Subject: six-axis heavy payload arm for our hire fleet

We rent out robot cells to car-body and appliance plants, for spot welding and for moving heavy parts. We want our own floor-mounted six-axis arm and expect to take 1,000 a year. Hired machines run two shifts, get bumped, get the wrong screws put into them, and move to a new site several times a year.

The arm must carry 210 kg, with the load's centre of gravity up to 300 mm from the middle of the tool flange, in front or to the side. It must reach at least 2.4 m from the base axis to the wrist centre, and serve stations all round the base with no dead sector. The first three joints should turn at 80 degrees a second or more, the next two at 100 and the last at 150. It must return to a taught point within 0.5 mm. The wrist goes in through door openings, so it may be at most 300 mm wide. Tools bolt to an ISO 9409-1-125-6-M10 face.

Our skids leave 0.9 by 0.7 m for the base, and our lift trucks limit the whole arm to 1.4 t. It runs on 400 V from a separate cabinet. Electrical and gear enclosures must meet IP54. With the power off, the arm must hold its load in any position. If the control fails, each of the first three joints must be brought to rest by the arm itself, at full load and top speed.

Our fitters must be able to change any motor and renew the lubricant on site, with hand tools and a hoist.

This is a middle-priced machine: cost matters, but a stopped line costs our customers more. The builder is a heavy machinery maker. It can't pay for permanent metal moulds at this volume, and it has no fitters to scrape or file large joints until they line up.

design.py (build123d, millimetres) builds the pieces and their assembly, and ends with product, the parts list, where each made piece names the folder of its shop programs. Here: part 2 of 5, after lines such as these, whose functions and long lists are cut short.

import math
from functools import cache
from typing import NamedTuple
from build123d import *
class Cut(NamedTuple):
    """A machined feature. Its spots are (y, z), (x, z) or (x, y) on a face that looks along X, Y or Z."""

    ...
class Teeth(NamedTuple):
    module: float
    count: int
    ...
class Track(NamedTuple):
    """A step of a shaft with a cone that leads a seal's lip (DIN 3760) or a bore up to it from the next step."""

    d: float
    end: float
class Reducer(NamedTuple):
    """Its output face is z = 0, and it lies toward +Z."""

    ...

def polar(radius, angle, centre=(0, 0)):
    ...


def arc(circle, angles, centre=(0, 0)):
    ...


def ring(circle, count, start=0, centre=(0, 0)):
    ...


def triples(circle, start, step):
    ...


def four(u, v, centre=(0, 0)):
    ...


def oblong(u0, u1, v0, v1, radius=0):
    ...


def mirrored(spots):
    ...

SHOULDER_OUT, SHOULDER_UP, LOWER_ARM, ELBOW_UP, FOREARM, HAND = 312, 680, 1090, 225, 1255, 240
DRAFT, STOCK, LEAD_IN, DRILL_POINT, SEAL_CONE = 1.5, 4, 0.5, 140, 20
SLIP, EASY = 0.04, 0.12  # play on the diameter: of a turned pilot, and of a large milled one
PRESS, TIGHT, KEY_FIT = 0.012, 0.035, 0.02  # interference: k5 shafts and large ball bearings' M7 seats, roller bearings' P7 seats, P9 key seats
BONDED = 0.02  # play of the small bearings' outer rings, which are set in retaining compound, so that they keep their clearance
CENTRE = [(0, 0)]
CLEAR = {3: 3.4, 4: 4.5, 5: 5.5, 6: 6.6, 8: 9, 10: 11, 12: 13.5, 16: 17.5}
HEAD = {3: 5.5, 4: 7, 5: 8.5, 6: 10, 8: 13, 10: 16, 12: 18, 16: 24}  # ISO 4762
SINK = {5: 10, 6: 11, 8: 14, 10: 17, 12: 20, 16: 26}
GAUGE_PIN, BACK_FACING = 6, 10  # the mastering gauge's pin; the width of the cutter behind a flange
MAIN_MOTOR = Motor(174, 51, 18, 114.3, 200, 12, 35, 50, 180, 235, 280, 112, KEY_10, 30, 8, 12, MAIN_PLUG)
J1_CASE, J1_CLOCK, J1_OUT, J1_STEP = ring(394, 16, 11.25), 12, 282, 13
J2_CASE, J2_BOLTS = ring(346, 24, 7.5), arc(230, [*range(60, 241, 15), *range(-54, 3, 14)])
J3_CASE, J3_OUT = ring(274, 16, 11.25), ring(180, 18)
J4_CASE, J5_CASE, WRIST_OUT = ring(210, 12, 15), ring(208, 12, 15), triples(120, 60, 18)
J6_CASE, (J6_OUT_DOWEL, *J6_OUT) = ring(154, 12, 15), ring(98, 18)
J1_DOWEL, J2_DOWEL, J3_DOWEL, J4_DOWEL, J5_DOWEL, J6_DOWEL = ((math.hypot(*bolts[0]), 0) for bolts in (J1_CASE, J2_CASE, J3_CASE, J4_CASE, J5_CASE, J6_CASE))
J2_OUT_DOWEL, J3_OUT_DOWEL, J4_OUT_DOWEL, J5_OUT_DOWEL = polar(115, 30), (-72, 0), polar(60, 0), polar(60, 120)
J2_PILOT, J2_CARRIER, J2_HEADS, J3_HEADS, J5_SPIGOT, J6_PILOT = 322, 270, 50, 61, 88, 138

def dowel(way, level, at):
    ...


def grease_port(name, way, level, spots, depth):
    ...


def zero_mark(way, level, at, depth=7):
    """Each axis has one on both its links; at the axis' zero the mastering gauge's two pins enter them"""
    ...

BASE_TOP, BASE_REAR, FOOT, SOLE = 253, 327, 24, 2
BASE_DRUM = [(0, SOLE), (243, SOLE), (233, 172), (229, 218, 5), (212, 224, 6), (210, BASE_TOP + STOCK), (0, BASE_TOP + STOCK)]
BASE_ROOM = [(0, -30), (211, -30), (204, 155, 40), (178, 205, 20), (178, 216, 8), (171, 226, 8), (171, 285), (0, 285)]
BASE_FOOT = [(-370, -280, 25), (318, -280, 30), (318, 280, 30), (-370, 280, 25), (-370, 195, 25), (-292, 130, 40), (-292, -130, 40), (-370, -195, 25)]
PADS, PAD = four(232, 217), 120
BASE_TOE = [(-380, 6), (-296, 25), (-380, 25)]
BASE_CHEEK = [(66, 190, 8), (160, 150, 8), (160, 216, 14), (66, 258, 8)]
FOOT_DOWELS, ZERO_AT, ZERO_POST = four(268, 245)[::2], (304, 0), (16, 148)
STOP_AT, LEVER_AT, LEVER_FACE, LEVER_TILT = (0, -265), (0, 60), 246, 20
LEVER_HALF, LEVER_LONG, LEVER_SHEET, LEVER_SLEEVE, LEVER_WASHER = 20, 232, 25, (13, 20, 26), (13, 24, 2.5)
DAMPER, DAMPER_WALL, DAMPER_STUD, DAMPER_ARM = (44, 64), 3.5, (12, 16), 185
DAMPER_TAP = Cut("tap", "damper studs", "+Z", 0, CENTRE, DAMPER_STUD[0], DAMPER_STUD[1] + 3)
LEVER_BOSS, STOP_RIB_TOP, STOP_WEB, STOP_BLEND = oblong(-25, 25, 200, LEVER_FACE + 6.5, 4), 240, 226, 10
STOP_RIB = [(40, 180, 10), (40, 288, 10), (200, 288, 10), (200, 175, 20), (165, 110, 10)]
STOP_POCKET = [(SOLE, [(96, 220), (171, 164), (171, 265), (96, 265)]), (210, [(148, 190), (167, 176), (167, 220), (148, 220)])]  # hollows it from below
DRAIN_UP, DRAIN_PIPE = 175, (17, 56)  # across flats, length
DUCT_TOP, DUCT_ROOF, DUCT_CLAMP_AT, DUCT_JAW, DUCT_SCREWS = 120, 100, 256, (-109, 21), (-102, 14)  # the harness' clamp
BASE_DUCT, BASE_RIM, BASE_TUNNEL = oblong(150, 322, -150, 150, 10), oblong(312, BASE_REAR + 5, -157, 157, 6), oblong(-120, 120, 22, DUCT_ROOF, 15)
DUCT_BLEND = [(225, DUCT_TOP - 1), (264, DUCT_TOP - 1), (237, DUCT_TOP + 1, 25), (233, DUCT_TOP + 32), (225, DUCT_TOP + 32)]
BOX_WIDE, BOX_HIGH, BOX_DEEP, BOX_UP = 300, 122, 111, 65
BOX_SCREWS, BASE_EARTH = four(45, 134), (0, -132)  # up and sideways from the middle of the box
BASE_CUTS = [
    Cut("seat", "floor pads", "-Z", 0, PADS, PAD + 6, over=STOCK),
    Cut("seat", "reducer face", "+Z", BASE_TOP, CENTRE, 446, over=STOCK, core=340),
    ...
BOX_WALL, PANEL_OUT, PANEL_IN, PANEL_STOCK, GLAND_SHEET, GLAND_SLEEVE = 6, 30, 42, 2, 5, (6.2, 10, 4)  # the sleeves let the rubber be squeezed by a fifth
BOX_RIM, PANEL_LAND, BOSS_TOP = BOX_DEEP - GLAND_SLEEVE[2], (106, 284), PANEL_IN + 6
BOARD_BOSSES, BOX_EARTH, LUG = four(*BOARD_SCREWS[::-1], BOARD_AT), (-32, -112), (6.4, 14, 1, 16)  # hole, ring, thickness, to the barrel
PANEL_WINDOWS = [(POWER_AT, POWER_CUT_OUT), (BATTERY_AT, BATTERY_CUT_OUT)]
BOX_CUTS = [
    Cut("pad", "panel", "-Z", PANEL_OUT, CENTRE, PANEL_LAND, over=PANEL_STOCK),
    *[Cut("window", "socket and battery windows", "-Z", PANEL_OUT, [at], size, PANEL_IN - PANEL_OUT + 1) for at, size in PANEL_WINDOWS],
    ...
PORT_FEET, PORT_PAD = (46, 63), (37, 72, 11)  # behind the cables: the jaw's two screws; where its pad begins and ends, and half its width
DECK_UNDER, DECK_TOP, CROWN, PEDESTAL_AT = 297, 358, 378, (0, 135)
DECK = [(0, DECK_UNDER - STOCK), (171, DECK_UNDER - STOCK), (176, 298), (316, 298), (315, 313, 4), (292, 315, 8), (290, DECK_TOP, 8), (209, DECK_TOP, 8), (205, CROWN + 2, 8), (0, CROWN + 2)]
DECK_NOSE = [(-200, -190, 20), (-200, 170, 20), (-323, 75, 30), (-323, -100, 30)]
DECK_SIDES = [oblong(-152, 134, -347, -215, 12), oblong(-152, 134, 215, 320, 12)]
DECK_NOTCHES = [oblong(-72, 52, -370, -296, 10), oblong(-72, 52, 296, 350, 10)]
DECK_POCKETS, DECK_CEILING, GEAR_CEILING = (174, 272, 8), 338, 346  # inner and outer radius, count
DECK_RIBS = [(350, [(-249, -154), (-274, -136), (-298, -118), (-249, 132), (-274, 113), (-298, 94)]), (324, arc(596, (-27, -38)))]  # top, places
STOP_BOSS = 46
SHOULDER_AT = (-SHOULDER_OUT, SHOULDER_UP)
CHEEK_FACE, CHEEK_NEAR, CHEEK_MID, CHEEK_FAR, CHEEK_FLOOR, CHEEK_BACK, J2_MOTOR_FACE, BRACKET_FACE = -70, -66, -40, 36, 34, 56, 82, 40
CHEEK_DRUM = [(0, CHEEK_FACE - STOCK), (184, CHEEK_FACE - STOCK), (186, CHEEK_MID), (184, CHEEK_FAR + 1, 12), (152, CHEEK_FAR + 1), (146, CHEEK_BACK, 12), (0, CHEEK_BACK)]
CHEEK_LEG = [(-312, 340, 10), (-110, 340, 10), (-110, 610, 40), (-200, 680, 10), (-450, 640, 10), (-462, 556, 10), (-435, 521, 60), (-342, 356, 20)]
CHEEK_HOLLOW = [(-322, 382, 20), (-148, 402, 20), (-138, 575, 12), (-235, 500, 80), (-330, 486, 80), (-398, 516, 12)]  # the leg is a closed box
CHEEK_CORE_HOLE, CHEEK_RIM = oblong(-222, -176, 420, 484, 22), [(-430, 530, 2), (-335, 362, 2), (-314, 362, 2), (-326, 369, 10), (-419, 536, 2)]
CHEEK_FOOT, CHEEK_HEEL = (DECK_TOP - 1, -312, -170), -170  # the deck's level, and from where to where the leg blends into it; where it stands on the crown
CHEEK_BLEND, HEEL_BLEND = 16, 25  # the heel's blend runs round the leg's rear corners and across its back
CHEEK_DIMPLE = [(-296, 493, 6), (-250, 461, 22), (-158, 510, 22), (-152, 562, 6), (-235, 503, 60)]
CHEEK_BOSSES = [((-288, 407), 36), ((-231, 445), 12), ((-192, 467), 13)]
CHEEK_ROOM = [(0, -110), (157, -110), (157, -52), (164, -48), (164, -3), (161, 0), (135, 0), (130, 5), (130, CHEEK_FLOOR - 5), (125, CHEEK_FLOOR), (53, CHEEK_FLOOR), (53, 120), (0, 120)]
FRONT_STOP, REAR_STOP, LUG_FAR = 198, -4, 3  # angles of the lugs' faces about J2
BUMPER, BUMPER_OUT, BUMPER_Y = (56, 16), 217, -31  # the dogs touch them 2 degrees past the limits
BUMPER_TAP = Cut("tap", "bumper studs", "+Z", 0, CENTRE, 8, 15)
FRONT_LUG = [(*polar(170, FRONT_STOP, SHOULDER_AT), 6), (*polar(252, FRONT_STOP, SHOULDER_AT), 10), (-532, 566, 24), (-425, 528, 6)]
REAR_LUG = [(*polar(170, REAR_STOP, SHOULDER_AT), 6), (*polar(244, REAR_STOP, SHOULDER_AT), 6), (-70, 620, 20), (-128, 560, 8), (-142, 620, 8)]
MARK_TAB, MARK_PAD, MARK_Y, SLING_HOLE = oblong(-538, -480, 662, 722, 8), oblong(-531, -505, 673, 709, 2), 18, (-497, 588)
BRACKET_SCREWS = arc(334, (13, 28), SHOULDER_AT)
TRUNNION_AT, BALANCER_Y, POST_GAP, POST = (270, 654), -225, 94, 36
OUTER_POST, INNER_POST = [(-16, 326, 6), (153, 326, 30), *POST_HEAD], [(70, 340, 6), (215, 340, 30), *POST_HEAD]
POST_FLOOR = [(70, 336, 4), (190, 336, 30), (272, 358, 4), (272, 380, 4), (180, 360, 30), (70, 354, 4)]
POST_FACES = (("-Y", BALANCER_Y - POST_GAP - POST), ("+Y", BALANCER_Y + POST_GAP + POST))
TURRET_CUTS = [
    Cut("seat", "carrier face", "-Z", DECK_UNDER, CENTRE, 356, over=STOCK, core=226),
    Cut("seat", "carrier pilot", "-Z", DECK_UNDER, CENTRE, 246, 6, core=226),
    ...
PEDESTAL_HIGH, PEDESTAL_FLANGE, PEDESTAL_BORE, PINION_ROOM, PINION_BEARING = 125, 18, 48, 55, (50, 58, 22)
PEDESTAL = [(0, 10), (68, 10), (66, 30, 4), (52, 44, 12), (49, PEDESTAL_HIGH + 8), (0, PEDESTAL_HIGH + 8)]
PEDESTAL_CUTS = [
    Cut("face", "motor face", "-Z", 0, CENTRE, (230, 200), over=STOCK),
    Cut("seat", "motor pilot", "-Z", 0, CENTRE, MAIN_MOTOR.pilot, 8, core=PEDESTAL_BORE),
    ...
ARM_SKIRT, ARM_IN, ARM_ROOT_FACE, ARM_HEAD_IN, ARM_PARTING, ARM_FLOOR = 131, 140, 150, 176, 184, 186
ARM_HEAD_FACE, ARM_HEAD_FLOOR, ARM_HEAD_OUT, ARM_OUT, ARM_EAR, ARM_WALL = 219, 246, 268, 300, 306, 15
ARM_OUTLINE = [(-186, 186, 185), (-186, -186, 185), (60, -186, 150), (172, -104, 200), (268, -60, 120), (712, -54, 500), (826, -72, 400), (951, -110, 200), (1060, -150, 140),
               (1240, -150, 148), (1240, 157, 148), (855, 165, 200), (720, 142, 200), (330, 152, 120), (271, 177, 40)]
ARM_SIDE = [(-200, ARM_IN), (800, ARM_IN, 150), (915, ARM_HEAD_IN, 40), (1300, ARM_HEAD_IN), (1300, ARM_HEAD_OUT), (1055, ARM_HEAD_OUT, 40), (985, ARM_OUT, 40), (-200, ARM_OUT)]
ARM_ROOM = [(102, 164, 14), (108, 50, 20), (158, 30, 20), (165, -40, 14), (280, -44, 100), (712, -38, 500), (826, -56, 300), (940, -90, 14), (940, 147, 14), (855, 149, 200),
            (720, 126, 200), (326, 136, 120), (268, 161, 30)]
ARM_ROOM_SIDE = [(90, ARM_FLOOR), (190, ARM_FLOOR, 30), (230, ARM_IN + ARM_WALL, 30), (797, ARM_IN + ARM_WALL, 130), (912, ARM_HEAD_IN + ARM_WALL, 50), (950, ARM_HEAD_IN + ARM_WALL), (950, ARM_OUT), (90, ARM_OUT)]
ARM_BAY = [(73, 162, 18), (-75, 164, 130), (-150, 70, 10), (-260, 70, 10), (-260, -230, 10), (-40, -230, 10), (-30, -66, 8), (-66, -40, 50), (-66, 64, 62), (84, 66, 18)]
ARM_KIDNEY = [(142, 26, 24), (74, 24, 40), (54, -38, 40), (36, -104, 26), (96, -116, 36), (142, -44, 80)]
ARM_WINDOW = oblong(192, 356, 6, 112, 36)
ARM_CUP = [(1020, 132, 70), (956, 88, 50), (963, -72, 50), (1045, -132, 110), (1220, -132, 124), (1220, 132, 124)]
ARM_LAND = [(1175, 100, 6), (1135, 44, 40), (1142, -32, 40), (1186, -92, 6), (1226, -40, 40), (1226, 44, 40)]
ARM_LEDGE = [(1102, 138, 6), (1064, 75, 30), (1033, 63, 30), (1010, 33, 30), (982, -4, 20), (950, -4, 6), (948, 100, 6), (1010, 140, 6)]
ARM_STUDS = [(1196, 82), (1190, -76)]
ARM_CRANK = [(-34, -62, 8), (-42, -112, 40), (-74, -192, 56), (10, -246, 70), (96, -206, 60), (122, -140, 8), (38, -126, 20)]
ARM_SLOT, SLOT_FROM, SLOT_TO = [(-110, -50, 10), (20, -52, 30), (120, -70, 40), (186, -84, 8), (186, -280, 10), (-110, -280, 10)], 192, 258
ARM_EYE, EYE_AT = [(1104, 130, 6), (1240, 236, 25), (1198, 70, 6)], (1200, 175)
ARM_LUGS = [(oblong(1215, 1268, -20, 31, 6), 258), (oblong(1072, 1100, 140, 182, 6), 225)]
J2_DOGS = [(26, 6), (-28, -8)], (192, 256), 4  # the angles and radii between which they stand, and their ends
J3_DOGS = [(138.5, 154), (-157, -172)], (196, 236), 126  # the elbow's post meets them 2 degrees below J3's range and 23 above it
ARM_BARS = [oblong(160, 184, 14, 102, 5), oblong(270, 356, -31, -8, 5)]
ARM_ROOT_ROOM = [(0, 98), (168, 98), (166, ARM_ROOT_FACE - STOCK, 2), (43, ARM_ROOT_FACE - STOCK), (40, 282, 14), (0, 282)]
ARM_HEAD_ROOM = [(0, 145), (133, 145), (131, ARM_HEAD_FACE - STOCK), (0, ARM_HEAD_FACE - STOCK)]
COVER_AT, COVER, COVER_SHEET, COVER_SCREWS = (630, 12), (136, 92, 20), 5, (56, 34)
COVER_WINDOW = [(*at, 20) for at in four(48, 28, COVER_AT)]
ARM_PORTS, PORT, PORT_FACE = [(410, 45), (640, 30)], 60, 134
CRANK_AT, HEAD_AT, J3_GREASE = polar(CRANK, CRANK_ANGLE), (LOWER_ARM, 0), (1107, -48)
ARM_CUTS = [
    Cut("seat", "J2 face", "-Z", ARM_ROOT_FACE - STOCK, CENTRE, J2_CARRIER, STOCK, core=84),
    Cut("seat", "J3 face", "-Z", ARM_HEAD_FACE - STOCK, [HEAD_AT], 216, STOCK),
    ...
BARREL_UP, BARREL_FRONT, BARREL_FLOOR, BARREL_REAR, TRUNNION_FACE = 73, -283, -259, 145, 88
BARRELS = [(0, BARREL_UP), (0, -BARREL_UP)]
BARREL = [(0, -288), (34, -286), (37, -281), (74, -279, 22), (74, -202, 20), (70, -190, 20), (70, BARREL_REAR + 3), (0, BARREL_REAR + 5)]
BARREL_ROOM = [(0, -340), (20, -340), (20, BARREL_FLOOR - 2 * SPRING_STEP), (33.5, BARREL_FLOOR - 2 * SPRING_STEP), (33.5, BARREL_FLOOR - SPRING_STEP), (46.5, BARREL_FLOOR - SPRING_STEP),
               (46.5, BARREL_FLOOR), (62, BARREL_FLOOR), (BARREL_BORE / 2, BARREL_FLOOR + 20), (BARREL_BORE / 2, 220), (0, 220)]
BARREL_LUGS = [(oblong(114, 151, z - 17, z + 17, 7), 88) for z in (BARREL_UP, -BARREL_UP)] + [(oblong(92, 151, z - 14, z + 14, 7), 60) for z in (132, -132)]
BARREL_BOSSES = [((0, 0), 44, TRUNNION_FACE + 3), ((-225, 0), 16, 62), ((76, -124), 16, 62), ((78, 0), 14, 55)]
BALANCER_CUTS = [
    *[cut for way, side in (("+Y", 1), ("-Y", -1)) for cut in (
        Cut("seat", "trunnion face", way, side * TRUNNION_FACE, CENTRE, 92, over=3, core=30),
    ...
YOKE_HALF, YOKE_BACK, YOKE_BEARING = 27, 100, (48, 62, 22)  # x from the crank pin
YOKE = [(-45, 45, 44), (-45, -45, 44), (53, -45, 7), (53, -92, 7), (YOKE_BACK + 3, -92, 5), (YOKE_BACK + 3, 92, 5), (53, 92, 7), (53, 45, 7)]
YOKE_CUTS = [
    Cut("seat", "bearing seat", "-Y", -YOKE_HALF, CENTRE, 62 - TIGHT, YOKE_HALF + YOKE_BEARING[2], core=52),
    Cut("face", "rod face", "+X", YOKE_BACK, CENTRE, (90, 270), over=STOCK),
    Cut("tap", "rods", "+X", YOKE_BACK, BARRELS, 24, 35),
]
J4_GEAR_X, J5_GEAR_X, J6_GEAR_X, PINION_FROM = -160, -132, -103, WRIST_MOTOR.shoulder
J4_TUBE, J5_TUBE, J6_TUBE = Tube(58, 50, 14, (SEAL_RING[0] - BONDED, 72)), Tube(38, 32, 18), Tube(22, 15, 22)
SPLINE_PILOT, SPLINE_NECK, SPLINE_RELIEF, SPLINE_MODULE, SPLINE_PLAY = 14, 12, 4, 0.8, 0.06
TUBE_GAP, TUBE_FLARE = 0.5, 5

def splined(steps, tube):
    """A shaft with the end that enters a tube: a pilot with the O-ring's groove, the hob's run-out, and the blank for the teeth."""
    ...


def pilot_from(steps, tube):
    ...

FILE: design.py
def spline_teeth(steps, tube):
    """As many as the blank holds; the profile is shifted by what is left."""
    count, left = divmod(steps[-1][0] / SPLINE_MODULE - 2, 1)
    return Teeth(SPLINE_MODULE, int(count), steps[-2][1], steps[-1][1], round(left / 2, 3), SPLINE_PLAY)


# Each gear runs in the next one out, on two bearings 68 to 82 apart that lie in the bath, with a lip seal beyond them.
# With all three axes at rated torque the shortest L10 is 2,900 million turns
J4_GEAR = splined([(124, 20), (72, 53), (65 + PRESS, 71), (63, 124), (60 + PRESS, 137), Track(60 - SLIP, 164)], J4_TUBE)
J5_GEAR = splined([(124, 20), (46, 28), (40 + PRESS, 40), (38, 113), (35 + PRESS, 120), Track(35 - SLIP, 136)], J5_TUBE)
J6_STUB = splined([(15 + PRESS, 24), (25, 29), (20 + PRESS, 41), (19.3, 102), (17 + PRESS, 109), Track(17 - SLIP, 124)], J6_TUBE)
J4_GEAR_BORE = [(62 + BONDED, 12), (54, 50), (49, 82), (47 + BONDED, 101), (42, J4_GEAR[-1][1])]
J5_GEAR_BORE = [(42 + BONDED, 12), (32, 70), (30 + BONDED, 89), (24, J5_GEAR[-1][1])]
J5_GEAR_SEAL, J6_STUB_SEAL = (35, 47, 7), (17, 30, 7)
STUB_CENTRE = (4, 60)  # diameter and angle of the centre hole that the stub is turned and ground on

# Wrist body: from the wrist's centre, with the elbow toward +X
J4_FACE, J5_FACE, QUILL_FACE = 223, -52, 52
WRIST_NECK = [(0, 0), (46, 0), (46, 201, 8), (94, 207, 4), (94, J4_FACE + 5), (0, J4_FACE + 5)]
WRIST_BARREL = [(0, -56), (72, -56), (72, -34, 3), (49, -31, 5), (49, QUILL_FACE + 1), (0, QUILL_FACE + 1)]
WRIST_NECK_ROOM = [(0, 0), (38, 0), (38, 110), (34, 116), (34, 280), (0, 280)]
WRIST_BARREL_ROOM = [(0, -100), (39, -100), (39, 33, 4), (24, 33), (24, 95), (0, 95)]
WRIST_PAD, NECK_SEATS = oblong(208, 224, -96, -85, 2), 96
J5_GREASE = (100, 0)
NECK_BOSS, CROSS_SCREWS, LAY_SCREWS = (182, 0), ring(68, 4, 45), ring(66, 4, 45)
WRIST_CUTS = [
    Cut("seat", "flange rim", "+X", J4_FACE + 4, CENTRE, 194, over=6, core=68),
    Cut("seat", "J4 face", "+X", J4_FACE + 4, CENTRE, 150, 4, core=68),
    Cut("seat", "quill bearing seats", "+X", J4_FACE, CENTRE, 75 + BONDED, NECK_SEATS, core=68),
    Cut("sink", "way for the mitre gear", "+X", J4_FACE - NECK_SEATS, CENTRE, 71, 14, core=68),
    Cut("tap", "J4 bolts", "+X", J4_FACE, [(v, u) for u, v in WRIST_OUT], 12, 26),
    dowel("+X", J4_FACE, J4_OUT_DOWEL[::-1]),
    zero_mark("-Y", WRIST_PAD[0][1], (216, 0)),
    Cut("seat", "spigot end", "-Y", J5_FACE - 3, CENTRE, 150, over=5, core=78),
    Cut("seat", "J5 face and spigot", "-Y", J5_FACE, CENTRE, 150, over=3, boss=J5_SPIGOT - SLIP),
    Cut("tap", "J5 bolts", "-Y", J5_FACE, WRIST_OUT, 12, 24),
    dowel("-Y", J5_FACE, J5_OUT_DOWEL),
    zero_mark("+Z", WRIST_BARREL[1][0], (0, -44)),
    Cut("seat", "quill face", "+Y", QUILL_FACE, CENTRE, 104, over=5, core=48),
    Cut("seat", "quill bore", "+Y", QUILL_FACE, CENTRE, 54, 20, core=48),
    Cut("tap", "quill screws", "+Y", QUILL_FACE, CROSS_SCREWS, 6, 12),
    grease_port("grease inlet", "+Y", 46, [J5_GREASE], 15),
]

# Tilting housing: z along J6 from the wrist's centre
FORK_IN, RING_FACE, RING_FLOOR, SIDE_FACE, SIDE_FLOOR, LAY, J6_FACE = 56, -128, -90, 104, 82, 100, 170
HAND_RING = [(0, RING_FACE - 1), (124, RING_FACE - 1), (124, -FORK_IN, 6), (0, -FORK_IN)]
HAND_CONE, HAND_HALF = [(0, 70), (163, 70), (91, 153), (0, 153)], 89
HAND_BELL = [(0, 60), (90, 62, 20), (90, 151), (93, 153), (93, J6_FACE + 1), (0, J6_FACE + 1)]
HAND_GAP = [(-170, 0), (-170, 139), (-96, 139, 10), (-33, 104, 8), (-33, 67, 32), (33, 67, 32), (33, 104, 8), (96, 139, 10), (170, 139), (170, 0)]
RING_ROOM = [(0, -170), (110, -170), (110, RING_FLOOR - 3), (90, RING_FLOOR - 3), (90, -FORK_IN + 1), (76, -FORK_IN + 1), (76, -28, 4), (0, -28)]
BELL_ROOM = [(0, 96), (27, 96, 10), (29, 118, 10), (65, 143), (65, 210), (0, 210)]
LAY_ROOM = [(0, 6), (26.5, 6, 6), (26.5, 35), (23, 38), (23, 90), (0, 90)]
SIDE_WIDE, SIDE_ROOM, SIDE_SHEET, SUPPORT_DEEP, SUPPORT_SEAL, J6_GREASE = 138, 113, 4, 23, (85, 110, 10), (93, 25)
HAND_RIB, BELL_GREASE = oblong(-112, -70, 116, 151, 4), (0, 137)
SIDE_SCREWS = arc(126, (200, 245, 295, 340)) + [(63, LAY / 2), (-63, LAY / 2)] + arc(126, (20, 65, 115, 160), (0, LAY))
SIDE_COVER, SIDE_COVER_HOLES = oblong(-SIDE_WIDE / 2, SIDE_WIDE / 2, -SIDE_WIDE / 2, LAY + SIDE_WIDE / 2, 68), [(CLEAR[5], SIDE_SCREWS)]
HAND_CUTS = [
    Cut("seat", "cover face", "-Y", RING_FACE, CENTRE, 254, over=6, core=210),
    Cut("seat", "J5 reducer seat", "-Y", RING_FACE, CENTRE, 227, RING_FLOOR - RING_FACE, core=178),
    Cut("seat", "J5 reducer pilot", "-Y", RING_FLOOR, CENTRE, 186, 34.5, core=178),
    Cut("tap", "J5 reducer bolts", "-Y", RING_FLOOR, J5_CASE, 8, 17),
    dowel("-Y", RING_FLOOR, J5_DOWEL),
    zero_mark("+X", HAND_RING[1][0], (-70, 0)),
    Cut("face", "side cover face", "+Y", SIDE_FACE, [(0, LAY / 2)], (160, 280), over=3),
    Cut("seat", "support bearing seat", "+Y", SIDE_FLOOR, CENTRE, 110 - PRESS, SUPPORT_DEEP, core=102),
    Cut("seat", "lay quill face", "+Y", SIDE_FLOOR, [(0, LAY)], 81, 6, core=46),
    Cut("seat", "lay quill bore", "+Y", SIDE_FLOOR - 6, [(0, LAY)], 52, 43, core=46),
    Cut("tap", "lay quill screws", "+Y", SIDE_FLOOR - 6, [(u, v + LAY) for u, v in LAY_SCREWS], 5, 11),
    *[grease_port("side gears grease inlet and outlet", way, side * SIDE_WIDE / 2, [J6_GREASE], 16) for way, side in (("+X", 1), ("-X", -1))],
    Cut("tap", "side cover screws", "+Y", SIDE_FACE, SIDE_SCREWS, 5, 12),
    Cut("seat", "J6 reducer face", "+Z", J6_FACE, CENTRE, 192, over=6, core=128),
    Cut("seat", "J6 reducer pilot", "+Z", J6_FACE, CENTRE, J6_PILOT, 25, core=128),
    Cut("tap", "J6 reducer bolts", "+Z", J6_FACE, J6_CASE, 8, 15),
    dowel("+Z", J6_FACE, J6_DOWEL),
    grease_port("J6 grease inlet", "-Y", HAND_RIB[0][0], [BELL_GREASE], 12),
    Cut("drill", "duct to the J6 mitre gears", "-Y", HAND_RIB[0][0] + 14, [BELL_GREASE], 6, 49),
]
# The round cover closes J5's bath on an O-ring. The grease leaves by a slot past the tail bearing, and the plug in the cover's middle
COVER_HIGH, COVER_SEAT, TAIL_RELIEF = 31, 8, (22, 1.5)
ROUND_COVER, ROUND_COVER_BORE, TAIL_BEARING = [(114, 0), (114, COVER_HIGH - 9), (93, COVER_HIGH)], [(178, 12), (28 - PRESS, 20)], (12.06, 28)
ROUND_COVER_CUTS = [
    Cut("sink", "relief for the inner ring", "-Z", ROUND_COVER_BORE[1][1], CENTRE, *TAIL_RELIEF),
    Cut("slot", "way past the bearing", "-Z", ROUND_COVER_BORE[0][1], CENTRE, (38, 6), 8 + TAIL_RELIEF[1]),
    Cut("sink", "screw heads", "+Z", COVER_HIGH, J5_CASE, SINK[8], COVER_HIGH - COVER_SEAT),
    Cut("drill", "screws", "+Z", COVER_SEAT, J5_CASE, CLEAR[8], COVER_SEAT + 1),
    grease_port("J5 grease outlet", "+Z", COVER_HIGH, CENTRE, 13),
]
TOOL_FLANGE, TOOL_FLANGE_BORE, FLANGE_SEAT = [(174, 12), (160 - SLIP, 20)], [(50, 12), (80, 20)], 11.5  # ISO 9409-1-125-6-M10: 160 h8, 80 H7, one pin of 10 H7
TOOL_THREAD_DEEP = 15  # blind, so that no tool screw reaches J6's lip seal, which stands still behind the flange
TOOL_SCREW_ENGAGED = (10, 12.5)  # how far a tool's screws go into the flange, at least and at most
TOOL_FLANGE_CUTS = [
    Cut("sink", "bolt heads", "+Z", 20, J6_OUT, SINK[8], 20 - FLANGE_SEAT),
    Cut("tap", "tool screws", "+Z", 20, ring(125, 6, 30), 10, TOOL_THREAD_DEEP, flat=True),
    Cut("drill", "bolts", "+Z", FLANGE_SEAT, J6_OUT, CLEAR[8], FLANGE_SEAT + 1),
    Cut("ream", "tool pin", "+Z", 20, ring(125, 1), 10, 12),
    dowel("-Z", 0, J6_OUT_DOWEL),
    zero_mark("-X", -TOOL_FLANGE[0][0] / 2, (0, 6)),
]

# Wrist gearing, measured from the cones' apex
SMALL_MITRE, LARGE_MITRE = (2.5, 18, 9, 15, 26, 34), (2.5, 26, 11, 35, 50, 59)  # module, teeth, face, bore, hub, back
MITRE_BACKLASH = 0.2
SET_SCREW, SHIM, LARGE_SHIM = (4, 5), (15, 18, 1), (35, 45, 0.5)  # each mitre gear thrusts on a shim, which is chosen to set its mounting distance
SHAFT, SHAFT_FROM, SMALL_KEY_AT, LARGE_KEY_AT, SIDE_GEAR_AT = 15, 18, 26.5, 51, 84
QUILL_FROM, SIDE_KEY_AT = SMALL_MITRE[-1] + SHIM[2], 91.5
SPINDLE = splined([(SHAFT + PRESS, 24), (17, 245), (SHAFT + PRESS, 251)], J6_TUBE)
CROSS_SHAFT, CIRCLIP = [(SHAFT + PRESS, 26), (17, 57), (SHAFT + PRESS, 66), (SHAFT - SLIP, 81), (14.3, 82.1), (SHAFT - SLIP, 84.5)], (14.3, 18.7, 1)  # DIN 471 15 x 1
J5_QUILL = splined([(35 + PRESS, 24.5), (40, 92), (45 + PRESS, 108), (52, 172), (45 + PRESS, 189)], J5_TUBE)
J5_QUILL_BORE = [(28 + BONDED, 7), (20, J5_QUILL[-1][1] - 5), (24 + BONDED, J5_QUILL[-1][1])]
CROSS_QUILL, LAY_QUILL, QUILL_BORE = [(54 - SLIP, 17), (85 + PRESS, 49)], [(52 - SLIP, 41), (80, 49)], [(32 + BONDED, 9), (28, 39.5), (32 + BONDED, 49)]  # only the first bearing rests against its shoulder
QUILL_CONE = 80.4  # where the cone begins that leads the support seal's lip onto the cross quill (DIN 3760)
CROSS_QUILL_CUTS = [Cut("sink", "screw heads", "+Z", 49, CROSS_SCREWS, SINK[6], 7), Cut("drill", "screws", "+Z", 42, CROSS_SCREWS, CLEAR[6], 26)]
LAY_QUILL_CUTS = [Cut("sink", "screw heads", "+Z", 49, LAY_SCREWS, SINK[5], 5), Cut("drill", "screws", "+Z", 44, LAY_SCREWS, CLEAR[5], 4)]
SIDE_GEAR, SIDE_GEAR_BORE, SIDE_TEETH = [(20, 2), (104, 15)], [(SHAFT, 15)], Teeth(2, 50, 2, 15)

# Where the tubes end, from J3
J4_INPUT = splined([(55, 11), (56.5, 70), (55, 104)], J4_TUBE)
J5_INPUT = [(35 + PRESS, 31.5), (40, 39), (41.5, 88), (40, 111), (16, 112), (12, 119.5)]
J6_INPUT = [(SHAFT + PRESS, 17), (17, 48), (18.5, 87), (17, 94)]
J4_INPUT_FROM, J5_INPUT_FROM = 6, 28
J4_TUBE_SPAN = (J4_GEAR_X - pilot_from(J4_GEAR, J4_TUBE) - TUBE_GAP, J4_FACE + J4_INPUT_FROM + pilot_from(J4_INPUT, J4_TUBE) + TUBE_GAP - FOREARM)
J5_TUBE_SPAN = (J5_GEAR_X - pilot_from(J5_GEAR, J5_TUBE) - TUBE_GAP, QUILL_FROM + pilot_from(J5_QUILL, J5_TUBE) + TUBE_GAP - FOREARM)
J6_TUBE_SPAN = (J6_GEAR_X - pilot_from(J6_STUB, J6_TUBE) - TUBE_GAP, SHAFT_FROM + pilot_from(SPINDLE, J6_TUBE) + TUBE_GAP - FOREARM)

# Bearings: bore, outside, width
B6002, B6009, B6802, B6817, B6902, B2210 = (15, 32, 9), (45, 75, 16), (15, 24, 5), (85, 110, 13), (15, 28, 7), (50, 90, 28)
B6004, B6013, B6807, B6903, B6908, B6912 = (20, 42, 12), (65, 100, 18), (35, 47, 7), (17, 30, 7), (40, 62, 12), (60, 85, 13)
BEARING_NAMES = {B6002: "sealed ball bearing 6002 C3", B6009: "sealed ball bearing 6009 C3", B6802: "sealed ball bearing 6802 C3",
                 B6817: "sealed ball bearing 6817 C3", B6902: "sealed ball bearing 6902 C3", B2210: "sealed spherical roller bearing BS2-2210-2RS",
                 B6004: "ball bearing 6004", B6013: "ball bearing 6013 C3", B6807: "ball bearing 6807",
                 B6903: "ball bearing 6903", B6908: "ball bearing 6908", B6912: "ball bearing 6912"}

# Two-stage cycloidal reducers on tapered roller main bearings
J1_RATIO, J2_RATIO, J3_RATIO, J4_RATIO, J5_RATIO, J6_RATIO = 37, 240, 240, 141, 141, 121
# Each amplifier's current limit in A, and the N m that one ampere gives at the joint. J1's limit and top speed are what its stop damper can take
CURRENT_LIMITS = {"J1": (20, 295), "J2": (42, 386), "J3": (26, 383), "J4": (13.5, 240), "J5": (13.5, 231), "J6": (14.5, 132)}
J1_DRAIN = grease_port("drain", "+X", 175, [(0, DECK_UNDER - DRAIN_UP)], 12)
DRAIN_PIPE_CUTS = [grease_port("grease outlet", "+Z", DRAIN_PIPE[1], CENTRE, 12)]
J1_REDUCER = Reducer([(200, 9), (210, 12), (210, 44), (175 - SLIP / 2, 44), (175 - SLIP / 2, 138)], 128, 300, 16, 110, 204, (110, 140, 16), (350, 54),
                     [Cut("sink", "", "-Z", 9, J1_CASE, SINK[12], 13), Cut("drill", "", "-Z", 22, J1_CASE, CLEAR[12], 22), Cut("sink", "", "+Z", 138, CENTRE, 100, 10),
                      dowel("+Z", 44, J1_DOWEL), J1_DRAIN],
                     [Cut("tap", "", "-Z", 0, triples(J1_OUT, 60, J1_STEP), 16, 28), dowel("-Z", 0, (J1_OUT / 2, 0))], ((340, 0, 8), (246 - SLIP, -4, 0), (318, 0, 20)), hollow=True)
J2_REDUCER = Reducer([(J2_PILOT / 2, 7), (J2_PILOT / 2, 22), (184, 22, 1), (184, 80), ((J2_PILOT - SLIP) / 2, 80), ((J2_PILOT - SLIP) / 2, 145)], 178, J2_CARRIER - SLIP, 18, 32, 140, (), (J2_PILOT, 89),
                     [Cut("sink", "", "-Z", 22, J2_CASE, HEAD[12] + 1, J2_HEADS - 22), Cut("drill", "", "-Z", J2_HEADS, J2_CASE, CLEAR[12], 30), dowel("+Z", 80, J2_DOWEL)],
                     [Cut("tap", "", "-Z", 0, mirrored(J2_BOLTS), 16, 29), dowel("-Z", 0, *mirrored([J2_OUT_DOWEL]))])
J3_REDUCER = Reducer([(126, 6), (126, J3_HEADS), (147.5, J3_HEADS), (147.5, 89), (125 - SLIP / 2, 89), (125 - SLIP / 2, 141)], 141, 216 - SLIP, 10, 32, 130, (), (250, 97),
                     [Cut("drill", "", "-Z", J3_HEADS, J3_CASE, CLEAR[12], 28), dowel("+Z", 89, J3_DOWEL)],
                     [Cut("tap", "", "-Z", 0, J3_OUT, 12, 24), Cut("drill", "", "-Z", 0, [(J3_GREASE[0] - LOWER_ARM, -J3_GREASE[1])], 8, 118), dowel("-Z", 0, J3_OUT_DOWEL)])
J4_REDUCER = Reducer([(94, 6), (98.5, 9), (98.5, 23), (102, 25), (104, 50), (113, 72), (116, 95), (93 - SLIP / 2, 95), (93 - SLIP / 2, 103)], 103, 150 - SLIP, 10, 55, 106, (55, 72, 9), (186, 99),
                     [Cut("tap", "", "+Z", 95, J4_CASE, 8, 17), dowel("+Z", 95, J4_DOWEL), zero_mark("+Y", 98.5, (0, 16)), grease_port("grease outlet", "-X", -98.5, [(0, 17.5)], 15)],
                     [Cut("drill", "", "-Z", 0, WRIST_OUT, CLEAR[12], 86), dowel("-Z", 0, J4_OUT_DOWEL)], hollow=True)
J5_REDUCER = Reducer([(93 - SLIP / 2, 6), (93 - SLIP / 2, 38), (113, 38), (113, 76), (89 - SLIP / 2, 76), (89 - SLIP / 2, 86)], 86, 146, 10, 40, 92, (40, 52, 7), (186, 28),
                     [Cut("drill", "", "-Z", 38, J5_CASE, CLEAR[8], 38), dowel("-Z", 38, J5_DOWEL)],
                     [Cut("drill", "", "-Z", 0, WRIST_OUT, CLEAR[12], 72), Cut("sink", "", "-Z", 0, CENTRE, J5_SPIGOT, 8), dowel("-Z", 0, J5_OUT_DOWEL)], hollow=True, cover_ring=(ROUND_COVER_BORE[0][0], 81))
J6_REDUCER = Reducer([(79, 1), (79, 14), (86, 16), (86, 50), ((J6_PILOT - SLIP) / 2, 50), ((J6_PILOT - SLIP) / 2, 74)], 74, 112, 9, 17, 66, (17, 30, 7), (J6_PILOT, 58),
                     [Cut("sink", "", "-Z", 1, J6_CASE, SINK[8], 22), Cut("drill", "", "-Z", 23, J6_CASE, CLEAR[8], 27), dowel("+Z", 50, J6_DOWEL),
                      zero_mark("-X", -79, (0, 7)), grease_port("grease outlet", "-Y", -86, [(0, 28)], 26)],
                     [Cut("tap", "", "-Z", 0, J6_OUT, 8, 15), dowel("-Z", 0, J6_OUT_DOWEL)], ((50 - SLIP, -5, 0),))


# ---------------------------------------------------------------- Modelling aids

WAYS = {sign + name: Vector(*(way * (name == n) for n in "XYZ")) for name in "XYZ" for sign, way in (("+", 1), ("-", -1))}
BELOW, ABOVE = (Align.CENTER, Align.CENTER, Align.MAX), (Align.CENTER, Align.CENTER, Align.MIN)


def facing(way, level, at=(0, 0), spin=0):
    """The place on a face whose z looks that way."""
    origin = {"X": (level, *at), "Y": (at[0], level, at[1]), "Z": (*at, level)}[way[1]]
    return Location(Plane(origin, x_dir=WAYS["+Z" if way[1] == "X" else "+X"], z_dir=WAYS[way])) * Rot(0, 0, spin)


def across(axis, level):
    return {"X": Plane.YZ.offset(level), "Y": Plane.XZ.offset(-level), "Z": Plane.XY.offset(level)}[axis]


def outline(corners):
    """A face through the corners (u, v), or (u, v, radius) where they are rounded; a radius shrinks to the room it has."""
    points = [Vector(*corner[:2]) for corner in corners]
    if sum(a.cross(b).Z for a, b in zip(points, points[1:] + points[:1])) < 0:
        return outline(corners[::-1])
    sides = [b - a for a, b in zip(points, points[1:] + points[:1])]
    bends = [math.radians(sides[k - 1].get_angle(side)) for k, side in enumerate(sides)]
    wanted = [sum(corner[2:]) * math.tan(bend / 2) for corner, bend in zip(corners, bends)]
    room = [(side.length - 0.4) / (a + b) if a + b else 1 for side, a, b in zip(sides, wanted, wanted[1:] + wanted[:1])]
    backs = [back * min(1, room[k - 1], room[k]) for k, back in enumerate(wanted)]
    ends = [(point - sides[k - 1].normalized() * backs[k], point + sides[k].normalized() * backs[k]) for k, point in enumerate(points)]
    edges = []
    for k, (start, end) in enumerate(ends):
        edges.append(Edge.make_line(ends[k - 1][1], start))
        if backs[k]:
            edges.append(Edge.make_tangent_arc(start, sides[k - 1], end))
    return Face(Wire(edges))


def block(axis, corners, start, end, edge=0, draft=DRAFT):
    """An outline drawn along an axis. It narrows by the draft, and its far edge is rounded."""
    face, way = across(axis, start) * outline(corners), WAYS[("+" if end > start else "-") + axis]
    with BuildPart() as part:
        extrude(face if face.normal_at().dot(way) > 0 else -face, abs(end - start), taper=draft)
        if edge:
            fillet(part.faces().sort_by(Axis((0, 0, 0), way))[-1].edges(), edge)
    return part.part


def parted(axis, corners, low, parting, high, edge=0):
    """A block with draft both ways from its parting."""
    return block(axis, corners, parting, low, edge) + block(axis, corners, parting, high, edge)


def spun(axis, corners, at=(0, 0)):
    """A profile (radius, place along the axis) turned about an axis through at."""
    with BuildPart() as part:
        revolve(Plane.XZ * outline(corners), Axis.Z)
    return facing("+" + axis, 0, at) * part.part


def boss(axis, at, radius, start, end, edge=3):
    return spun(axis, [(0, start), (radius, start), (radius - abs(end - start) * math.tan(math.radians(DRAFT)), end, edge), (0, end)], at)


def drum(axis, at, d, start, end):
    return spun(axis, oblong(0, d / 2, start, end), at)


def stepped(steps, inside=False):
    """(r, z) along a row of diameters (d, where it ends) from z = 0, with a lead-in at each outer corner."""
    sign, points, start = -1 if inside else 1, [], 0
    ring_grooves = [k for k in range(1, len(steps) - 1) if steps[k - 1][0] == steps[k + 1][0] and steps[k][1] - steps[k - 1][1] < 3]
    for k, (d, end) in enumerate(steps):
        r, eased = d / 2, d / 2 - sign * LEAD_IN
        opens = k == 0 or sign * (d - steps[k - 1][0]) > 2 * LEAD_IN and k - 1 not in ring_grooves
        closes = k == len(steps) - 1 or sign * (d - steps[k + 1][0]) > 2 * LEAD_IN and k + 1 not in ring_grooves
        points += [(eased, start), (r, start + LEAD_IN)] if opens else [(r, start)]
        if isinstance(steps[k], Track):
            points += [(r, end - (r - steps[k + 1][0] / 2) / math.tan(math.radians(SEAL_CONE)))]
        else:
            points += [(r, end - LEAD_IN), (eased, end)] if closes else [(r, end)]
        start = end
    return points


def hollow(bore, length):
    """(r, z) along a bore, which is blind if it ends before the piece does."""
    if not bore:
        return [(0, 0), (0, length)]
    d, end = bore[-1]
    return stepped(bore, inside=True) if end == length else [*stepped(bore, inside=True)[:-2], (d / 2, end), (0, end), (0, length)]


def section(outside, bore=None):
    """Half the section of a turned piece."""
    return Plane.XZ * outline(stepped(outside) + hollow(bore, outside[-1][1])[::-1])


def drilled(d, depth, flat=False):
    return [(d / 2, -depth), (0, -depth if flat else -depth - d / 2 / math.tan(math.radians(DRILL_POINT / 2)))]


def swept(cut):
    """What the tools take away at one spot of a cut, under z = 0."""
    kind, size, depth, top = cut.kind, cut.size, cut.depth, cut.over + 0.01
    with BuildPart() as part:
        if isinstance(size, tuple):
            with BuildSketch(Plane.XY.offset(-depth)):
                if kind == "slot":
                    SlotOverall(*size)
                elif kind == "funnel":
                    Polygon((size[0] / 2, 0), (0, size[1] / 2), (-size[0] / 2, 0), (0, -size[1] / 2))
                else:
                    RectangleRounded(*(size[::-1] if cut.way[1] == "X" else size), {"pad": 10, "window": 3, "face": 1}[kind])
            extrude(amount=depth + top)
        elif kind == "back":
            revolve(Plane.XZ * outline(oblong(cut.boss / 2, size / 2, -depth - BACK_FACING, -depth)), Axis.Z)
        else:
            r = size / 2
            if kind == "tap":
                core = size - cut.pitch
                wall = [(r, top), (r, -depth), (core / 2, -depth), *drilled(core, depth + 2 * cut.pitch, cut.flat)]
            elif kind == "drill" or kind == "ream" and size <= 25:
                wall = [(r, top), *drilled(size, depth)]
            elif kind == "countersink":
                rim, hole = 1.12 * size, CLEAR[size] / 2
                wall = [(rim, top), (rim, 0), (hole, hole - rim), *drilled(2 * hole, depth)]
            elif kind == "ream":
                wall = [(r, top), (r, -depth), (r - 0.15, -depth), (r - 0.15, -depth - 1), (0, -depth - 1)]
            elif kind == "seat" and depth > 2:
                wall = [(r + LEAD_IN, top), (r + LEAD_IN, 0), (r, -LEAD_IN), (r, -depth), (0, -depth)]
            else:
                wall = [(r, top), (r, -depth), (cut.boss / 2, -depth)]
            revolve(Plane.XZ * outline([(cut.boss / 2, top), *wall]), Axis.Z)
    return part.part

def machine(cuts):
    """Takes the cuts from the piece that is being built: the faces and seats one by one, then the counterbores, then the holes."""
    holes = [[cut for cut in cuts if cut.kind in kinds] for kinds in (("sink", "countersink", "ream", "slot"), ("drill", "tap"))]
    for batch in [[cut] for cut in cuts if cut.kind in ("face", "pad", "window", "seat", "back", "funnel")] + holes:
        if batch:
            add([facing(cut.way, cut.level, at) * tool for cut in batch for tool in [swept(cut)] for at in cut.spots], mode=Mode.SUBTRACT)


def key_seats(key, d, *places):
    """Key seats on the +X side of a shaft."""
    return [Cut("slot", "key seat", "+X", d / 2, [(0, z) for z in places], (key.length, key.width - KEY_FIT), key.sunk, over=0.5)]


def keyway_top(key, d):
    return round(d) / 2 + key.height - key.sunk + 0.3


def keyway(key, bore):
    """The broached groove on the +X side of a hub's first bore."""
    d, length = bore[0]
    return block("Z", oblong(0, keyway_top(key, d), -key.width / 2, key.width / 2), 0, length, draft=0)


def flank(module, count, backlash, shift=0):
    """(radius, half the tooth's angle) at four places from the foot to the tip of a 20 degree involute."""
    pitch, angle = module * count / 2, math.radians(20)
    base = pitch * math.cos(angle)
    foot, tip = max(base, pitch + (shift - 1.25) * module), pitch + (shift + 1) * module
    half = ((math.pi / 2 + 2 * shift * math.tan(angle)) * module - backlash) / 2 / pitch + math.tan(angle) - angle
    radii = [foot + (tip - foot) * share for share in (0, 0.2, 0.55, 1)]
    return [(r, math.degrees(half - math.tan(math.acos(base / r)) + math.acos(base / r))) for r in radii]


def tooth_gaps(teeth):
    """What the hob takes from a blank; a tooth stands on +X."""
    root, step = teeth.module * (teeth.count / 2 + teeth.shift - 1.25), 360 / teeth.count
    side = flank(teeth.module, teeth.count, teeth.backlash, teeth.shift)
    left, right = [polar(r, a) for r, a in side], [polar(r, step - a) for r, a in side]
    floor = [polar(root, side[0][1]), polar(root, step / 2), polar(root, step - side[0][1])]
    with BuildPart() as gap:
        with BuildSketch(Plane.XY.offset(teeth.start)):
            with BuildLine():
                Spline(*left)
                Spline(*right)
                Polyline(left[-1], polar(side[-1][0] + teeth.module, step / 2), right[-1])
                ThreePointArc(*floor)
                if side[0][0] > root:
                    Line(floor[0], left[0])
                    Line(floor[-1], right[0])
            make_face()
        extrude(amount=teeth.end - teeth.start)
    return [Rot(0, 0, k * step) * gap.part for k in range(teeth.count)]


# ---------------------------------------------------------------- Castings
# Each has a skin (its outside with machining stock), rooms (what cores leave open) and cuts.


def lever_place(side):
    """Where the J1 lever lies on one of its dampers."""
    return facing("+Y", LEVER_FACE, LEVER_AT, side * LEVER_TILT - 90)


def damper_place(side):
    return lever_place(side) * Pos(DAMPER_ARM, side * (LEVER_HALF + DAMPER[1]), LEVER_SLEEVE[2] / 2) * Rot(side * 90, 0, 0)


def stop_rib(side):
    """A buttress under the damper, and the web that ties it to the drum."""
    half, web = LEVER_HALF + DAMPER[1], STOP_WEB - LEVER_FACE
    with BuildPart() as rib:
        add(block("Z", [(side * x, y, r) for x, y, r in STOP_RIB], SOLE, STOP_RIB_TOP, 3))
        bay = block("X", oblong(-half, half, web, web + 100, STOP_BLEND), -2 * DAMPER_ARM, DAMPER_ARM, draft=0)
        add(lever_place(side) * Pos(DAMPER_ARM, 0) * Rot(0, DRAFT, 0) * bay, mode=Mode.SUBTRACT)
    return rib.part


@cache
def base_skin():
    with BuildPart() as skin:
        add(block("Z", BASE_FOOT, SOLE, FOOT, 4))
        add(block("Y", BASE_TOE, -300, 300, draft=0), mode=Mode.SUBTRACT)
        add(spun("Z", BASE_DRUM))
        fillet(skin.edges(Select.NEW), 8)
        add([boss("Z", at, 16, 205, BASE_TOP + STOCK - 1, 0) for at in ring(406, len(J1_CASE), 11.25)])
        add([block("Z", [(a * x, b * y, r) for x, y, r in BASE_CHEEK], 10, 122, 4) for a, b in four(1, 1)])
        add(block("Z", oblong(-75, 75, -250, 0, 6), 10, 78, 3))
        add([stop_rib(1), stop_rib(-1), block("Z", LEVER_BOSS, 10, LEVER_AT[1] + 20)])
        add(block("Z", BASE_DUCT, 10, DUCT_TOP, 6))
        add(spun("Z", DUCT_BLEND) & block("Z", oblong(150, 300, -140, 140), DUCT_ROOF, BASE_TOP))
        add(block("Z", BASE_RIM, SOLE, 128, 2))
        add(boss("Z", ZERO_AT, ZERO_POST[0], DUCT_TOP - 2, ZERO_POST[1], 2))
        add([boss("Z", at, PAD / 2, SOLE, -STOCK, 0) for at in PADS])
        for angle in (152, 180, 208):  # front ribs
            loft([Rot(0, 0, angle) * Pos(0, 0, z) * outline(oblong(225, out, -half, half, 4)) for z, out, half in ((20, 284, 11), (82, 237, 8))])
    return skin.part


def base_rooms():
    return [spun("Z", BASE_ROOM), block("X", BASE_TUNNEL, 150, BASE_REAR + 40, draft=0)]


def stop_pocket(side):
    with BuildPart() as pocket:
        loft([Pos(0, 0, z) * outline([(side * x, y, 8) for x, y in corners]) for z, corners in STOP_POCKET])
    return pocket.part


@cache
def make_base():
    with BuildPart() as base:
        add(base_skin())
        add([*base_rooms(), stop_pocket(1), stop_pocket(-1)], mode=Mode.SUBTRACT)
        machine(BASE_CUTS)
        add([damper_place(side) * swept(DAMPER_TAP) for side in (1, -1)], mode=Mode.SUBTRACT)
    return base.part


def box_outline(inset=0):
    return [(*at, 12 - inset) for at in four(BOX_HIGH / 2 - inset, BOX_WIDE / 2 - inset)]


@cache
def connector_box_skin():
    parting = PANEL_OUT - PANEL_STOCK
    with BuildPart() as skin:
        add(parted("Z", box_outline(), 0, parting, BOX_RIM + 3))
        add([block("Z", box_outline(BOX_WALL - 1), -1, parting), block("Z", box_outline(BOX_WALL + 2), BOX_RIM + 4, PANEL_IN)], mode=Mode.SUBTRACT)
        for x, y in BOX_SCREWS:  # a post in each corner
            add(block("Z", [(*at, 9) for at in four(12, 12, (x + math.copysign(2, x), y + math.copysign(2, y)))], PANEL_IN - 1, BOX_RIM + 3))
        add([boss("Z", at, radius, PANEL_IN - 1, BOSS_TOP, 0) for spots, radius in ((BOARD_BOSSES, 5), ([BOX_EARTH], 8)) for at in spots])
        for at, (high, wide) in PANEL_WINDOWS:
            add(block("Z", [(*corner, 3) for corner in four(high / 2 - PANEL_STOCK, wide / 2 - PANEL_STOCK, at)], PANEL_IN + 1, parting - 1), mode=Mode.SUBTRACT)
    return skin.part


@cache
def make_connector_box():
    with BuildPart() as box:
        add(connector_box_skin())
        machine(BOX_CUTS)
    return box.part


def stop_boss():
    return boss("Z", STOP_AT, STOP_BOSS, DECK_TOP - 8, DECK_UNDER - STOCK, 0)


def leg_foot(level):
    """The section across the cheek's leg where it blends into the deck."""
    near, far = ([(face + side * CHEEK_BLEND, level - 1), (face + side, level + 1, CHEEK_BLEND), (face - side, level + CHEEK_BLEND)] for face, side in ((CHEEK_NEAR, -1), (CHEEK_BACK - 2, 1)))
    return near + far[::-1]


def cheek_leg():
    """With the blend in which its heel meets the crown."""
    level = CROWN + 2
    with BuildPart() as heel:
        add(parted("Y", CHEEK_LEG, CHEEK_NEAR, CHEEK_MID, CHEEK_BACK - 2, 6))
        leg = heel.part
        add(block("Z", oblong(-500, 0, -150, 150), level - 4, level, draft=0))
        add(block("Z", oblong(CHEEK_HEEL, -70, -95, 85), level - 2, level + 2 * HEEL_BLEND, draft=0), mode=Mode.INTERSECT)
        fillet([edge for edge in heel.edges().filter_by_position(Axis.Z, level - 0.1, level + 0.1) if leg.is_inside(edge @ 0.5, 0.01)], HEEL_BLEND)
        add(leg)
    return heel.part


@cache
def turret_skin():
    with BuildPart() as skin:
        add(spun("Z", DECK))
        add([block("Z", corners, 299, DECK_TOP - 1, 5) for corners in (DECK_NOSE, *DECK_SIDES)])
        add([stop_boss(), *[boss("Z", at, 9, 303, top, 0) for top, spots in DECK_RIBS for at in spots]])
        add(cheek_leg())
        add(block("X", leg_foot(CHEEK_FOOT[0]), *CHEEK_FOOT[1:], draft=0))
        add(block("Y", CHEEK_CORE_HOLE, CHEEK_BACK, CHEEK_FLOOR - 4), mode=Mode.SUBTRACT)
        add(block("Y", CHEEK_HOLLOW, CHEEK_FLOOR, -28, 8), mode=Mode.SUBTRACT)
        add(block("Y", CHEEK_DIMPLE, CHEEK_NEAR - 1, -44, 4), mode=Mode.SUBTRACT)
        add(spun("Y", CHEEK_DRUM, SHOULDER_AT))
        add([parted("Y", corners, CHEEK_NEAR + 3, BUMPER_Y, LUG_FAR, 4) for corners in (FRONT_LUG, REAR_LUG)])
        add(parted("Y", MARK_TAB, MARK_Y - 14, MARK_Y, MARK_Y + 14, 4))
        add([block("Y", MARK_PAD, MARK_Y, MARK_Y - 16), block("Y", CHEEK_RIM, CHEEK_NEAR + 2, CHEEK_NEAR - 2.5)])
        add([boss("Y", at, radius, CHEEK_NEAR + 2, CHEEK_NEAR - 3, 2) for at, radius in CHEEK_BOSSES])
        add(block("Y", [(*at, 20) for at in four(93, 93, SHOULDER_AT)], CHEEK_BACK - 4, J2_MOTOR_FACE + STOCK))
        add([boss("Y", at, 15, CHEEK_FAR - 4, BRACKET_FACE + STOCK, 0) for at in BRACKET_SCREWS])
        for corners, (_, level), inward in zip((OUTER_POST, INNER_POST), POST_FACES, (1, -1)):
            add(parted("Y", corners, level, level + inward * POST / 2, level + inward * POST, 4))
        add(block("Y", POST_FLOOR, POST_FACES[0][1] + 12, POST_FACES[1][1] - 12, draft=0))
    return skin.part


def deck_rooms():
    inner, outer, count = DECK_POCKETS
    half = 180 / count
    pocket = [(*polar(r, a), corner) for r, a, corner in ((inner, 3 - half, 12), (outer, 2 - half, 12), (outer + 6, 0, 200), (outer, half - 2, 12), (inner, half - 3, 12), (inner + 8, 0, 120))]
    pocket = block("Z", pocket, 285, DECK_CEILING, 8)
    return [
        *[Rot(0, 0, k * 360 / count) * pocket - stop_boss() for k in range(count)],
        *[block("Z", corners, 285, 344, 6) - stop_boss() for corners in DECK_NOTCHES],
        boss("Z", (0, 0), 120, 285, GEAR_CEILING, 6),
        boss("Z", PEDESTAL_AT, 30, 285, GEAR_CEILING - 8, 0),
        drum("Z", (0, 0), 68, 330, 410),
        drum("Z", PEDESTAL_AT, 56, 330, 410),
    ]


def cheek_room():
    return spun("Y", CHEEK_ROOM, SHOULDER_AT)


def bumper_places():
    return [facing("-Y", BUMPER_Y, polar(BUMPER_OUT, angle, SHOULDER_AT), angle) * Rot(side * 90, 0, 0) for angle, side in ((FRONT_STOP, 1), (REAR_STOP, -1))]


def trunnion_room():
    return drum("Y", TRUNNION_AT, 80, -380, -75)


@cache
def make_turret():
    with BuildPart() as turret:
        add(turret_skin())
        add([*deck_rooms(), cheek_room(), trunnion_room()], mode=Mode.SUBTRACT)
        add([place * swept(BUMPER_TAP) for place in bumper_places()], mode=Mode.SUBTRACT)
        machine(TURRET_CUTS)
    return turret.part


@cache
def pedestal_skin():
    with BuildPart() as skin:
        add(block("Z", [(*at, 18) for at in four(MAIN_MOTOR.square / 2, MAIN_MOTOR.square / 2)], -3, PEDESTAL_FLANGE, 3))
        add(spun("Z", PEDESTAL))
        fillet(skin.edges(Select.NEW), 4)
    return skin.part


def pedestal_rooms():
    return [drum("Z", (0, 0), PEDESTAL_BORE, -35, PEDESTAL_HIGH + 40)]


@cache
def make_pedestal():
    with BuildPart() as pedestal:
        add(pedestal_skin())
        add(pedestal_rooms(), mode=Mode.SUBTRACT)
        machine(PEDESTAL_CUTS)
    return pedestal.part


@cache
def lower_arm_skin():
    with BuildPart() as skin:
        add(parted("Z", ARM_OUTLINE, ARM_IN - 1, ARM_PARTING, ARM_OUT + 1))
        add(block("Y", ARM_SIDE, -300, 300, draft=0), mode=Mode.INTERSECT)
        flanks = [face for face in skin.faces() if abs(face.normal_at().Z) < 0.1]
        rims = [edge for face in skin.faces() if face not in flanks for edge in face.edges() if any(edge in other.edges() for other in flanks)]
        fillet(rims, 7)
        add(block("Z", ARM_BAY, ARM_OUT + 1, ARM_FLOOR, 4), mode=Mode.SUBTRACT)
        add(parted("Z", ARM_CRANK, 152, ARM_PARTING, ARM_EAR, 4))
        add(block("Z", ARM_KIDNEY, ARM_EAR + 1, ARM_FLOOR, 4), mode=Mode.SUBTRACT)
        add(boss("Z", (0, 0), 183.5, ARM_PARTING, ARM_SKIRT))
        for centre, (angles, (inner, outer), end) in (((0, 0), J2_DOGS), (HEAD_AT, J3_DOGS)):
            for face, back in angles:
                corners = [(*polar(r, a, centre), 6) for r, a in ((inner, face), (outer, face), (outer, back), (inner, back))]
                add(parted("Z", corners, end, ARM_PARTING, ARM_PARTING + 6))
        add([block("Z", oblong(x - PORT_PAD[1], x - PORT_PAD[0], y - PORT_PAD[2], y + PORT_PAD[2], 6), ARM_IN + 2, PORT_FACE - 3) for x, y in ARM_PORTS])
        add(parted("Z", ARM_EYE, ARM_HEAD_IN + 2, ARM_PARTING, 214, 4))
        add([parted("Z", corners, ARM_HEAD_IN + 2, ARM_PARTING, top, 3) for corners, top in ARM_LUGS])
        add(block("Z", ARM_CUP, ARM_OUT + 1, ARM_HEAD_FLOOR, 8), mode=Mode.SUBTRACT)
        add(block("Z", ARM_LAND, ARM_HEAD_FLOOR - 4, ARM_HEAD_FLOOR + 7, 3))
        add(block("Z", ARM_LEDGE, ARM_HEAD_FLOOR - 4, ARM_HEAD_FLOOR + 4, 3))
        add([boss("Z", at, 9, ARM_HEAD_FLOOR, ARM_HEAD_OUT + 3, 2) for at in ARM_STUDS])
        add(boss("Z", J3_GREASE, 15, ARM_HEAD_FLOOR - 4, ARM_HEAD_FLOOR + 6))
        add([block("Z", corners, ARM_OUT - 4, ARM_OUT + 8, 3) for corners in ARM_BARS])
        add(block("Z", [(*at, COVER[2]) for at in four(COVER[0] / 2 + 1, COVER[1] / 2 + 1, COVER_AT)], ARM_OUT - 4, ARM_OUT + 5))
    return skin.part


def lower_arm_rooms():
    with BuildPart() as inside:
        add(block("Z", ARM_ROOM, ARM_IN, ARM_OUT - ARM_WALL, 10, draft=0))
        add(block("Y", ARM_ROOM_SIDE, -300, 300, draft=0), mode=Mode.INTERSECT)
        add(block("Z", ARM_WINDOW, ARM_OUT - 40, ARM_OUT + 40))
        add(block("Z", COVER_WINDOW, ARM_OUT - 40, ARM_OUT + 40))
        add([boss("Z", at, PORT / 2 - 3, ARM_IN + 25, ARM_IN - 35, 0) for at in ARM_PORTS])
    return [inside.part, spun("Z", ARM_ROOT_ROOM), spun("Z", ARM_HEAD_ROOM, HEAD_AT), block("Z", ARM_SLOT, SLOT_FROM, SLOT_TO, draft=0)]


@cache
def make_lower_arm():
    with BuildPart() as arm:
        add(lower_arm_skin())
        add(lower_arm_rooms(), mode=Mode.SUBTRACT)
        machine(ARM_CUTS)
    return arm.part


@cache
def balancer_skin():
    with BuildPart() as skin:
        add([spun("X", BARREL, at) for at in BARRELS])
        add(parted("Y", oblong(-268, BARREL_REAR + 4, -30, 30, 6), -26, 0, 26))
        add([parted("Y", corners, -half, 0, half, 4) for corners, half in BARREL_LUGS])
        for at, radius, half in BARREL_BOSSES:
            add(boss("Y", at, radius, 0, half) + boss("Y", at, radius, 0, -half))
        add([boss("Y", (0, 0), 16, side * (TRUNNION_FACE + 4), side * (TRUNNION_FACE - 24), 4) for side in (1, -1)], mode=Mode.SUBTRACT)
    return skin.part


def balancer_rooms():
    return [spun("X", BARREL_ROOM, at) for at in BARRELS]


@cache
def make_balancer_housing():
    with BuildPart() as housing:
        add(balancer_skin())
        add(balancer_rooms(), mode=Mode.SUBTRACT)
        machine(BALANCER_CUTS)
    return housing.part


def yoke_skin():
    return parted("Y", YOKE, -YOKE_HALF, 0, YOKE_HALF, 3)


def yoke_rooms():
    return [drum("Y", (0, 0), 54, -60, 60)]


@cache
def make_yoke():
    with BuildPart() as yoke:
        add(yoke_skin())
        add(yoke_rooms(), mode=Mode.SUBTRACT)
        machine(YOKE_CUTS)
    return yoke.part
